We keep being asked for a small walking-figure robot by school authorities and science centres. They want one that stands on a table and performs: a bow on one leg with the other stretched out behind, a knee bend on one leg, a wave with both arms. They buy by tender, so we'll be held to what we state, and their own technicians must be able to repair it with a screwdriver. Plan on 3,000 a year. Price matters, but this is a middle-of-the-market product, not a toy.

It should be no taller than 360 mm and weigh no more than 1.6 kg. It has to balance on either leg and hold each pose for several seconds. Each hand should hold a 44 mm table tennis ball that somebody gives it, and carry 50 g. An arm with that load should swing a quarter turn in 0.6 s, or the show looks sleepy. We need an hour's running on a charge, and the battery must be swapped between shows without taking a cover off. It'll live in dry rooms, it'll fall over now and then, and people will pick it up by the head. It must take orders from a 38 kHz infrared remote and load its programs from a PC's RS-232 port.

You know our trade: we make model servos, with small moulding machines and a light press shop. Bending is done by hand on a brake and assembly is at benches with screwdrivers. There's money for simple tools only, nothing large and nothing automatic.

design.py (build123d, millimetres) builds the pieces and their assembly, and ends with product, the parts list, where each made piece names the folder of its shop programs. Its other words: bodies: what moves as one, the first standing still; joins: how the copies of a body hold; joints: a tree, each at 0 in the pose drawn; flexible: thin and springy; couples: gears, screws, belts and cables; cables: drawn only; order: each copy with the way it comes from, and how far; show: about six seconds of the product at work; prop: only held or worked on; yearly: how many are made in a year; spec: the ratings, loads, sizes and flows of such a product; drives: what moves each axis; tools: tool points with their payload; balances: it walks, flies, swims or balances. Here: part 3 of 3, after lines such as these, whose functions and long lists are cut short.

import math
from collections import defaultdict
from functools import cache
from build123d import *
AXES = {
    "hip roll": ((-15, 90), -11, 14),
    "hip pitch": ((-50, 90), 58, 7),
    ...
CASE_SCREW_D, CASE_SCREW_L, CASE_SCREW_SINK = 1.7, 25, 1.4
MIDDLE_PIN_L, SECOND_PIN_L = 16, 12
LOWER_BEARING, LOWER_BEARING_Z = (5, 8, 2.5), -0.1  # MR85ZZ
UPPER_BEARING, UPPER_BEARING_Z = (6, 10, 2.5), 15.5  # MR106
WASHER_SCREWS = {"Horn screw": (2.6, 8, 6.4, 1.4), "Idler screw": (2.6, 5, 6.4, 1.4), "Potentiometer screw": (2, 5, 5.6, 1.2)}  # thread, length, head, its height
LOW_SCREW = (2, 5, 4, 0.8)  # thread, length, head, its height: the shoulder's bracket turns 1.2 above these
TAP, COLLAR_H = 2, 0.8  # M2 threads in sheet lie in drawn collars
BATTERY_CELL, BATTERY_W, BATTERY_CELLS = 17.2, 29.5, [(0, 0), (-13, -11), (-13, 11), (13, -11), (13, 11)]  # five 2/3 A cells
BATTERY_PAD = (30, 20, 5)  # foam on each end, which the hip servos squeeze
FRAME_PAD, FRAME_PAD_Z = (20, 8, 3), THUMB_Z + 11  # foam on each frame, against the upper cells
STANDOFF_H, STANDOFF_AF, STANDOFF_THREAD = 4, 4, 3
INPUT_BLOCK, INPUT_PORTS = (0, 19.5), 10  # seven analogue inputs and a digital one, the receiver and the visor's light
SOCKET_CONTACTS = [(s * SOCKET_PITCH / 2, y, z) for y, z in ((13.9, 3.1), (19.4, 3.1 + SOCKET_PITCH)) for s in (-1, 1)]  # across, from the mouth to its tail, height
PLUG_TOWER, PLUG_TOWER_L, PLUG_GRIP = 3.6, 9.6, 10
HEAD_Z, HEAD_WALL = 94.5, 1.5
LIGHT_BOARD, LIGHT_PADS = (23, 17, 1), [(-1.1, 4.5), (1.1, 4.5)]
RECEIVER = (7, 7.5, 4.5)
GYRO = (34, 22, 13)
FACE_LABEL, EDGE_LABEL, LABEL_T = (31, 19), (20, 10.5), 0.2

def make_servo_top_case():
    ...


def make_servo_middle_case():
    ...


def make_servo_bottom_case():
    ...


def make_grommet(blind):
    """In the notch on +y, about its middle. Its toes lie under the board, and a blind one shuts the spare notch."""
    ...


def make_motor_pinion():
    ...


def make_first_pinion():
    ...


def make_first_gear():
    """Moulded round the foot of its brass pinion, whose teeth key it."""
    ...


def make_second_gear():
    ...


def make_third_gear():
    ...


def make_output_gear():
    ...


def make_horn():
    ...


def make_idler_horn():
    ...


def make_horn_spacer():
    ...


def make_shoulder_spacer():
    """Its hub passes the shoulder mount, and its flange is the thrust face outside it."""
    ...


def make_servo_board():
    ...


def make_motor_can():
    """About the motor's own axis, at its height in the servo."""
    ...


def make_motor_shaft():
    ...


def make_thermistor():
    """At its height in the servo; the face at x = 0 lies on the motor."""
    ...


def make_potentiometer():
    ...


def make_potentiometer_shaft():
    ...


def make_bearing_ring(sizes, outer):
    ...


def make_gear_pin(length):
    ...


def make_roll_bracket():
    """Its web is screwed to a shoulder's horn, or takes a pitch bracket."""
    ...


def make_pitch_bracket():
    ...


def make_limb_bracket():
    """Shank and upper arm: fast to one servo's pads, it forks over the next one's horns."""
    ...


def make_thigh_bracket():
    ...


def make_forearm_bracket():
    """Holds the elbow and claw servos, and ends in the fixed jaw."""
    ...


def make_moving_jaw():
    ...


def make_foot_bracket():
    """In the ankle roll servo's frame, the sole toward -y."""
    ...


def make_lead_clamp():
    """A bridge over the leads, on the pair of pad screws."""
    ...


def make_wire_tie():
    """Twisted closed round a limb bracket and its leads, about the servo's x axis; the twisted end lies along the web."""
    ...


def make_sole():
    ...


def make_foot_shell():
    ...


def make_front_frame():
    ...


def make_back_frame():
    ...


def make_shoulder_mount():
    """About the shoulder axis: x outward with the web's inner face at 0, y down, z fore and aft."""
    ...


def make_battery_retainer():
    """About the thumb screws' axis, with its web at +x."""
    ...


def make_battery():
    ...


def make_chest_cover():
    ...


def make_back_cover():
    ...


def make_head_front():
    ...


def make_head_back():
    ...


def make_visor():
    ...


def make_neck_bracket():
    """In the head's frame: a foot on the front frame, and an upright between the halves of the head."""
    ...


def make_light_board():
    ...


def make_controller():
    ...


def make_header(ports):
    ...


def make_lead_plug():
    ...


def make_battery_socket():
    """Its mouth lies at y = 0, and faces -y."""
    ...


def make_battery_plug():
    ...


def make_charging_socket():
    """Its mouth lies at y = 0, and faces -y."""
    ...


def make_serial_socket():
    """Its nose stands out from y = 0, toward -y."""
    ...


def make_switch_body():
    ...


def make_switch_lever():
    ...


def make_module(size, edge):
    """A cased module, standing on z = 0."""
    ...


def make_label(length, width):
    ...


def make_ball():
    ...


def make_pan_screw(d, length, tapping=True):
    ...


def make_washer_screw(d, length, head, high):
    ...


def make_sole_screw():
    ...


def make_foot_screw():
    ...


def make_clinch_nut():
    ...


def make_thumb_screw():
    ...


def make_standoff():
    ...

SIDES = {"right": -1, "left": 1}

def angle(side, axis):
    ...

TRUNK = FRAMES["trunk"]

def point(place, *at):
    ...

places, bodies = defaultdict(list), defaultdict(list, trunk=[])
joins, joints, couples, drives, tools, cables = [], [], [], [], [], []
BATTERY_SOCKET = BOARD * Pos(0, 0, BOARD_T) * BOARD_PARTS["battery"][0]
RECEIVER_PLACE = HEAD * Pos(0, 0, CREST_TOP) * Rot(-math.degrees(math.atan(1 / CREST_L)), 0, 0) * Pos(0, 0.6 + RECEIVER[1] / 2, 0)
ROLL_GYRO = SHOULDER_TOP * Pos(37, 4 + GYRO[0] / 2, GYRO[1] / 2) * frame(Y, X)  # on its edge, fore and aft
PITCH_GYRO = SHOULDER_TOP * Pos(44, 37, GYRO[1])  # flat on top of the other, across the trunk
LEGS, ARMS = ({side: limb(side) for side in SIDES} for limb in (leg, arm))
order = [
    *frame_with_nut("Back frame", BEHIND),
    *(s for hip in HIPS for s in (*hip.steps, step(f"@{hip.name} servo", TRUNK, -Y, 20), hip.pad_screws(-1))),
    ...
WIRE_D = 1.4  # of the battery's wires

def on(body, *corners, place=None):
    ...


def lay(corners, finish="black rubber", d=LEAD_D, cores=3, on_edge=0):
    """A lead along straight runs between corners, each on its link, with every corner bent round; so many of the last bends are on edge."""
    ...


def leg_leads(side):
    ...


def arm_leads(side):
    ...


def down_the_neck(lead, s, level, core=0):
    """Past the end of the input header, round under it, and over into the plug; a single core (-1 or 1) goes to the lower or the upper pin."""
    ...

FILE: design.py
# Supply: the 6 V, 1.5 Ah pack feeds the controller through its resettable fuse and its thermostat, four 0.5 mm2 wires and the Mini-Fit plug, with two 10 A contacts to a pole.
# The slide switch is the only stop. On, it grounds the gate of a 60 A transistor, which feeds the 6 V rail; off, it grounds the regulator's enable pin instead.
# The processor reads that rail through a divider: under 5.6 V the visor blinks, and under 5.2 V the robot sits down, goes limp and beeps.
# 6 V rail: all 24 servo ports. The 18 servos take about 1 A on average, 6.8 A if all give their rated torque (the fuse holds 7.3 A), and 19.8 A for the moment in which all start.
# 5 V rail: the controller's regulator, 0.2 A, tapped at the battery socket, for the input ports and its logic, which runs on down to 2.7 V when the pack sags.
# Charger: a delta-peak wall charger for five NiMH cells, 1 A, 9 V at most, plug 3.5 x 1.35 with plus inside, comes with the robot; it stops at a fall of 25 mV or after 120 minutes
# It charges the pack in place through a diode and a 1.5 A resettable fuse, and reads it through a resistor across that diode. On any other supply the pack's thermostat opens at 55 C.
# Serial cable: a plain lead from the PC's RS-232 port (DE-9 pin 2 to the tip, 3 to the ring, 5 to the sleeve) comes with the robot; the controller carries the line driver
# The sockets of battery, charger and serial cable face down through notches of the back cover.
# Each of the 18 servos has one three-wire lead (6 V, ground, pulse; 1.1 A at stall) from its port to its own board, whose H-bridge drives the motor
# and whose controller reads the potentiometer and the motor's thermistor; all three are soldered into that board. There are no brakes.
# The ports are bare pins, as on all servo controllers: the supply is on the middle one, so that a plug turned round does no harm.
# The two gyros, the infrared receiver and the visor's light each have a lead to a port of the input header.
# Only grommets, clamps, ties and the back cover's notches hold a lead; the loops between them move with the joints
for side in SIDES:
    leg_leads(side)
    arm_leads(side)
for (u, _, height), colour in zip(SOCKET_CONTACTS, ("black rubber", "black rubber", "red rubber", "red rubber")):  # under the back frame's edge, beside the retainer
    x, y, z = point(TRUNK.inverse() * BATTERY_SOCKET, u, -PLUG_GRIP, height)
    foot = z - 3.5 - height / 2
    lay(on("trunk", (max(x, 1.5 - BATTERY_W / 2), 20.5, foot), (x, y, foot), (x, y, z)), colour, WIRE_D, cores=1)
for (x, z), core, colour in zip(LIGHT_PADS, (-1, 1), ("white rubber", "red rubber")):
    lay(on("trunk", (x, 0, HEAD_Z + z), (x, 28 - x, HEAD_Z + z)) + down_the_neck("light", -1, 0, core), colour, 1.1, cores=1)
lay(on("trunk", (0, RECEIVER[1] / 2, 2), (0, 24, 2), place=RECEIVER_PLACE) + down_the_neck("receiver", -1, 1), on_edge=2)
lay(on("trunk", (GYRO[0] / 2, -5, GYRO[2] / 2), (GYRO[0] / 2 + 16, -5, GYRO[2] / 2), place=ROLL_GYRO) + down_the_neck("roll gyro", 1, 1), on_edge=2)
lay(on("trunk", (-GYRO[0] / 2, 4, GYRO[2] / 2), (-GYRO[0] / 2 - 7, 4, GYRO[2] / 2), place=PITCH_GYRO) + down_the_neck("pitch gyro", 1, 0), on_edge=2)


def copies(piece, shape):
    return [place * shape for place in places[piece]]


if __name__ == "__main__":
    assembly = Compound(children=[
        *copies("Front frame", make_front_frame()),  # Front frame
        *copies("Back frame", make_back_frame()),  # Back frame
        *copies("Shoulder mount", make_shoulder_mount()),  # Shoulder mount
        *copies("Battery retainer", make_battery_retainer()),  # Battery retainer
        *copies("Neck bracket", make_neck_bracket()),  # Neck bracket
        *copies("Roll bracket", make_roll_bracket()),  # Roll bracket
        *copies("Pitch bracket", make_pitch_bracket()),  # Pitch bracket
        *copies("Limb bracket", make_limb_bracket()),  # Limb bracket
        *copies("Thigh bracket", make_thigh_bracket()),  # Thigh bracket
        *copies("Forearm bracket", make_forearm_bracket()),  # Forearm bracket
        *copies("Moving jaw", make_moving_jaw()),  # Moving jaw
        *copies("Foot bracket", make_foot_bracket()),  # Foot bracket
        *copies("Sole", make_sole()),  # Sole
        *copies("Foot shell", make_foot_shell()),  # Foot shell
        *copies("Chest cover", make_chest_cover()),  # Chest cover
        *copies("Back cover", make_back_cover()),  # Back cover
        *copies("Head front", make_head_front()),  # Head front
        *copies("Head back", make_head_back()),  # Head back
        *copies("Visor", make_visor()),  # Visor
        *copies("Lead clamp", make_lead_clamp()),  # Lead clamp
        *copies("Servo top case", make_servo_top_case()),  # Servo top case
        *copies("Servo middle case", make_servo_middle_case()),  # Servo middle case
        *copies("Servo bottom case", make_servo_bottom_case()),  # Servo bottom case
        *copies("Motor pinion", make_motor_pinion()),  # Motor pinion
        *copies("First pinion", make_first_pinion()),  # First pinion
        *copies("First gear", make_first_gear()),  # First gear
        *copies("Second gear", make_second_gear()),  # Second gear
        *copies("Third gear", make_third_gear()),  # Third gear
        *copies("Output gear", make_output_gear()),  # Output gear
        *copies("Horn", make_horn()),  # Horn
        *copies("Idler horn", make_idler_horn()),  # Idler horn
        *copies("Horn spacer", make_horn_spacer()),  # Horn spacer
        *copies("Shoulder spacer", make_shoulder_spacer()),  # Shoulder spacer
        *copies("Lead grommet", make_grommet(False)),  # Lead grommet
        *copies("Blind grommet", make_grommet(True)),  # Blind grommet
        *copies("Servo board", make_servo_board()),  # Servo board
        *copies("Controller", make_controller()),  # Controller
        *copies("Light board", make_light_board()),  # Light board
        *copies("Motor", make_motor_can()),  # Motor
        *copies("Motor shaft", make_motor_shaft()),  # Motor shaft
        *copies("Thermistor", make_thermistor()),  # Thermistor
        *copies("Potentiometer", make_potentiometer()),  # Potentiometer
        *copies("Potentiometer shaft", make_potentiometer_shaft()),  # Potentiometer shaft
        *copies("Lower bearing outer ring", make_bearing_ring(LOWER_BEARING, True)),  # Lower bearing outer ring
        *copies("Lower bearing inner ring", make_bearing_ring(LOWER_BEARING, False)),  # Lower bearing inner ring
        *copies("Upper bearing outer ring", make_bearing_ring(UPPER_BEARING, True)),  # Upper bearing outer ring
        *copies("Upper bearing inner ring", make_bearing_ring(UPPER_BEARING, False)),  # Upper bearing inner ring
        *copies("Gear pin", make_gear_pin(MIDDLE_PIN_L)),  # Gear pin
        *copies("Short gear pin", make_gear_pin(SECOND_PIN_L)),  # Short gear pin
        *copies("Battery", make_battery()),  # Battery
        *copies("Battery pad", make_module(BATTERY_PAD, 0.5)),  # Battery pad
        *copies("Frame pad", make_module(FRAME_PAD, 0.5)),  # Frame pad
        *copies("Servo header", make_header(6)),  # Servo header
        *copies("Input header", make_header(INPUT_PORTS)),  # Input header
        *copies("Lead plug", make_lead_plug()),  # Lead plug
        *copies("Battery socket", make_battery_socket()),  # Battery socket
        *copies("Battery plug", make_battery_plug()),  # Battery plug
        *copies("Charging socket", make_charging_socket()),  # Charging socket
        *copies("Serial socket", make_serial_socket()),  # Serial socket
        *copies("Switch body", make_switch_body()),  # Switch body
        *copies("Switch lever", make_switch_lever()),  # Switch lever
        *copies("Infrared receiver", make_module(RECEIVER, 0.8)),  # Infrared receiver
        *copies("Gyro", make_module(GYRO, 1)),  # Gyro
        *copies("Gyro face label", make_label(*FACE_LABEL)),  # Gyro face label
        *copies("Gyro edge label", make_label(*EDGE_LABEL)),  # Gyro edge label
        *copies("Wire tie", make_wire_tie()),  # Wire tie
        *copies("Ball", make_ball()),  # Ball
        *copies("Bracket screw", make_pan_screw(2, 5)),  # Bracket screw
        *copies("Long screw", make_pan_screw(2, 8)),  # Long screw
        *copies("Low screw", make_washer_screw(*LOW_SCREW)),  # Low screw
        *copies("Case screw", make_pan_screw(CASE_SCREW_D, CASE_SCREW_L)),  # Case screw
        *copies("Horn screw", make_washer_screw(*WASHER_SCREWS["Horn screw"])),  # Horn screw
        *copies("Idler screw", make_washer_screw(*WASHER_SCREWS["Idler screw"])),  # Idler screw
        *copies("Potentiometer screw", make_washer_screw(*WASHER_SCREWS["Potentiometer screw"])),  # Potentiometer screw
        *copies("Frame screw", make_pan_screw(2, 4, tapping=False)),  # Frame screw
        *copies("Foot screw", make_foot_screw()),  # Foot screw
        *copies("Sole screw", make_sole_screw()),  # Sole screw
        *copies("Clinch nut", make_clinch_nut()),  # Clinch nut
        *copies("Thumb screw", make_thumb_screw()),  # Thumb screw

        *copies("Standoff", make_standoff()),  # Standoff
    ])


def made(material, finish, *names):
    return {name: {"folder": name.lower().replace(" ", "_"), "material": material, "finish": finish} for name in names}


def unit(bought, **parts):
    """A bought unit: each of its pieces with its material, finish and grams."""
    return {name.replace("_", " "): {"bought": bought, "material": material, "finish": finish, "grams": grams} for name, (material, finish, grams) in parts.items()}


def screw(bought, material, finish, grams, d, pitch, length, head=0):
    return {"bought": bought, "material": material, "finish": finish, "grams": grams, "threads": [{"male": True, "d": d, "pitch": pitch, "from": [0, 0, -head], "to": [0, 0, -length]}]}


def move(seconds, **sides):
    return {"move": {f"{side} {axis}": to - angle(side, axis) for side, angles in sides.items() for axis, to in zip(AXES, angles)}, "seconds": seconds}


ALUMINIUM, GOLD, RACE = "aluminium 5052-H32", "#d8c36e anodised aluminium", "bearing steel 100Cr6"
product = {
    "name": "Small biped humanoid robot with claw grippers",
    "yearly": 3000,
    "pieces": {
        **made(ALUMINIUM, GOLD, "Front frame", "Back frame", "Shoulder mount", "Battery retainer", "Neck bracket", "Roll bracket", "Pitch bracket", "Limb bracket", "Thigh bracket", "Forearm bracket", "Moving jaw", "Foot bracket", "Sole"),
        **made("ABS", "black plastic", "Foot shell", "Chest cover", "Back cover"),
        **made("ABS", "#dcc968 plastic", "Head front", "Head back"),
        **made("PC", "#3a3a34 plastic", "Visor"),
        **made("PA6-GF30", "black plastic", "Servo top case", "Servo middle case", "Servo bottom case", "Horn", "Idler horn", "Horn spacer"),
        **made("PA6-GF30", "black plastic", "First gear", "Second gear", "Third gear", "Output gear"),
        **made("acetal (POM)", "black plastic", "Shoulder spacer"),
        **made("PC", "clear", "Lead clamp"),
        **made("brass C360", "brass", "Motor pinion", "First pinion"),
        **made("FR4", "green plastic", "Servo board", "Controller", "Light board"),
        **made("TPE", "black rubber", "Lead grommet", "Blind grommet"),
        **unit("brushed DC motor 15.5 x 16, 6 V, 12400 rpm, 4.6 mN m and 1.1 A at stall", Motor=("steel", "zinc steel", 13), Motor_shaft=("steel", "steel", 0.11)),
        **unit("NTC thermistor 10 kohm, flat epoxy head 3 x 4 x 1.5, radial leads", Thermistor=("epoxy", "blue plastic", 0.06)),
        **unit("servo potentiometer 5 kohm, 10 mm, flatted shaft 3", Potentiometer=("PBT", "black plastic", 1.5), Potentiometer_shaft=("brass", "brass", 0.6)),
        **unit("ball bearing MR85ZZ, 5 x 8 x 2.5", Lower_bearing_outer_ring=(RACE, "steel", 0.25), Lower_bearing_inner_ring=(RACE, "steel", 0.15)),
        **unit("ball bearing MR106, 6 x 10 x 2.5", Upper_bearing_outer_ring=(RACE, "steel", 0.4), Upper_bearing_inner_ring=(RACE, "steel", 0.25)),
        **unit("hardened dowel pin 1.5 x 16, ground", Gear_pin=(RACE, "steel", 0.22)),
        **unit("hardened dowel pin 1.5 x 12, ground", Short_gear_pin=(RACE, "steel", 0.17)),
        **unit("NiMH battery pack, five 2/3 A cells, 6 V 1.5 Ah, with resettable fuse 7.3 A and thermostat 55 C", Battery=("steel", "#2f7d4f plastic", 120)),
        **unit("self-adhesive foam pad 30 x 20 x 5", Battery_pad=("foam", "black rubber", 0.3)),
        **unit("self-adhesive foam pad 20 x 8 x 3", Frame_pad=("foam", "black rubber", 0.05)),
        **unit("pin header connector 3x6, 2.54 mm pitch, straight, 3 A", Servo_header=("brass pins in PBT", "black plastic", 1.1)),
        **unit("pin header connector 3x10, 2.54 mm pitch, straight, 3 A", Input_header=("brass pins in PBT", "black plastic", 1.8)),
        **unit("servo connector plug, 3 pins at 2.54 mm, 3 A", Lead_plug=("brass contacts in PBT", "black plastic", 0.4)),
        **unit("Mini-Fit connector socket, right angle, 4 pins at 4.2 mm, 10 A each, 20 A in pairs", Battery_socket=("brass pins in nylon", "white plastic", 1.8)),
        **unit("Mini-Fit connector plug, 4 pins at 4.2 mm, 10 A each, 20 A in pairs", Battery_plug=("brass contacts in nylon", "white plastic", 1.6)),
        **unit("DC power socket 3.5 x 1.35, board mounting, 2 A", Charging_socket=("brass contacts in PBT", "black plastic", 0.7)),
        **unit("stereo jack socket 3.5 mm, board mounting", Serial_socket=("brass contacts in PBT", "black plastic", 0.5)),
        **unit("slide switch SPDT, 12.7 x 6.9, 4 mm travel, lever 15, 3 A", Switch_body=("steel", "zinc steel", 1.54), Switch_lever=("pom", "black plastic", 0.45)),
        **unit("infrared receiver module 38 kHz, 5 V", Infrared_receiver=("epoxy", "grey plastic", 0.5)),
        **unit("piezo gyro module, one axis along its length, 5 V", Gyro=("ABS", "black plastic", 11)),
        **unit("self-adhesive film label 31 x 19", Gyro_face_label=("PET", "#e8c822 plastic", 0.1)),
        **unit("self-adhesive film label 20 x 10.5", Gyro_edge_label=("PET", "#e8c822 plastic", 0.1)),
        "Standoff": {"bought": "male-female hexagon standoff M2 x 4 + 3, 4 across flats, brass", "material": "brass", "finish": "brass", "grams": 0.45, "threads": [
            {"male": True, "d": TAP, "pitch": 0.4, "from": [0, 0, 0], "to": [0, 0, -STANDOFF_THREAD]},
            {"male": False, "d": TAP, "pitch": 0.4, "from": [0, 0, STANDOFF_H], "to": [0, 0, STANDOFF_H - STANDOFF_THREAD]},
        ]},
        "Wire tie": {"bought": "twist cable tie 2.5 x 180, plastic-covered steel wire", "material": "steel wire in PVC", "finish": "black plastic", "grams": 0.6, "flexible": True},
        "Ball": {"bought": "table tennis ball 44 mm", "material": "ABS", "finish": "white plastic", "grams": 2.3, "prop": True},
        "Bracket screw": {"bought": "TAPPING 2x5"},
        "Long screw": {"bought": "TAPPING 2x8"},
        "Low screw": screw("low-head tapping screw 2 x 5, head 4 x 0.8", "steel", "zinc steel", 0.17, LOW_SCREW[0], -0.9, LOW_SCREW[1]),
        "Case screw": {"bought": "TAPPING 1.7x25"},
        **{name: screw(f"washer-head tapping screw {d} x {length}", "steel", "zinc steel", round(0.006 * (d * d * length + 0.8 * head * head), 2), d, -0.9, length) for name, (d, length, head, _) in WASHER_SCREWS.items()},
        "Sole screw": {"bought": "WOOD 2x6"},  # a countersunk tapping screw for plastics
        "Frame screw": {"bought": "ISO7045 M2x4"},  # with a nylon locking patch
        "Foot screw": screw("countersunk screw ISO 7046 M2 x 4, with nylon locking patch", "steel", "zinc steel", 0.12, TAP, 0.4, 4, 0.9),
        "Clinch nut": {"bought": "CLINCH M3"},
        "Thumb screw": screw("knurled thumb screw M3 x 6, low, head 12 x 2.5", "stainless steel 303", "stainless steel", 2.4, 3, 0.5, 6),
    },
    "bodies": dict(bodies),
    "joins": joins,
    "joints": joints,
    "couples": couples,
    "drives": drives,
    "tools": tools,
    "balances": True,
    "cables": cables,
    "order": order,
    "show": [
        {"light": True, "seconds": 0.3},
        move(1.3, right=(-12, 80, 45, 20, 9, 40, 75, 10, 0), left=(9, 10, 70, 10, -15, -40, 45, -15, 0)),
        move(1.3, right=(-12, 69, 2, -2, 10, -15, 75, -35, 0), left=(14, -28, 0, -40, 10, 5, 50, 30, 0)),
        move(1.1, right=(-12, 65, 28, 12, 10, 75, 90, 30, 0), left=(5, 0, 60, 20, 0, -55, 48, -70, 0)),
        move(0.9, right=(-12, 64, 2, -2, 10, 98, 105, 30, 45), left=(8, 2, 45, 0, 0, -62, 68, -30, 45)),
        move(0.9, **{side: [angle(side, axis) for axis in AXES] for side in SIDES}),
    ],
    "spec": {"grams": 1440, "volts": 6, "watts": 7.2, "run_hours": 1},
}
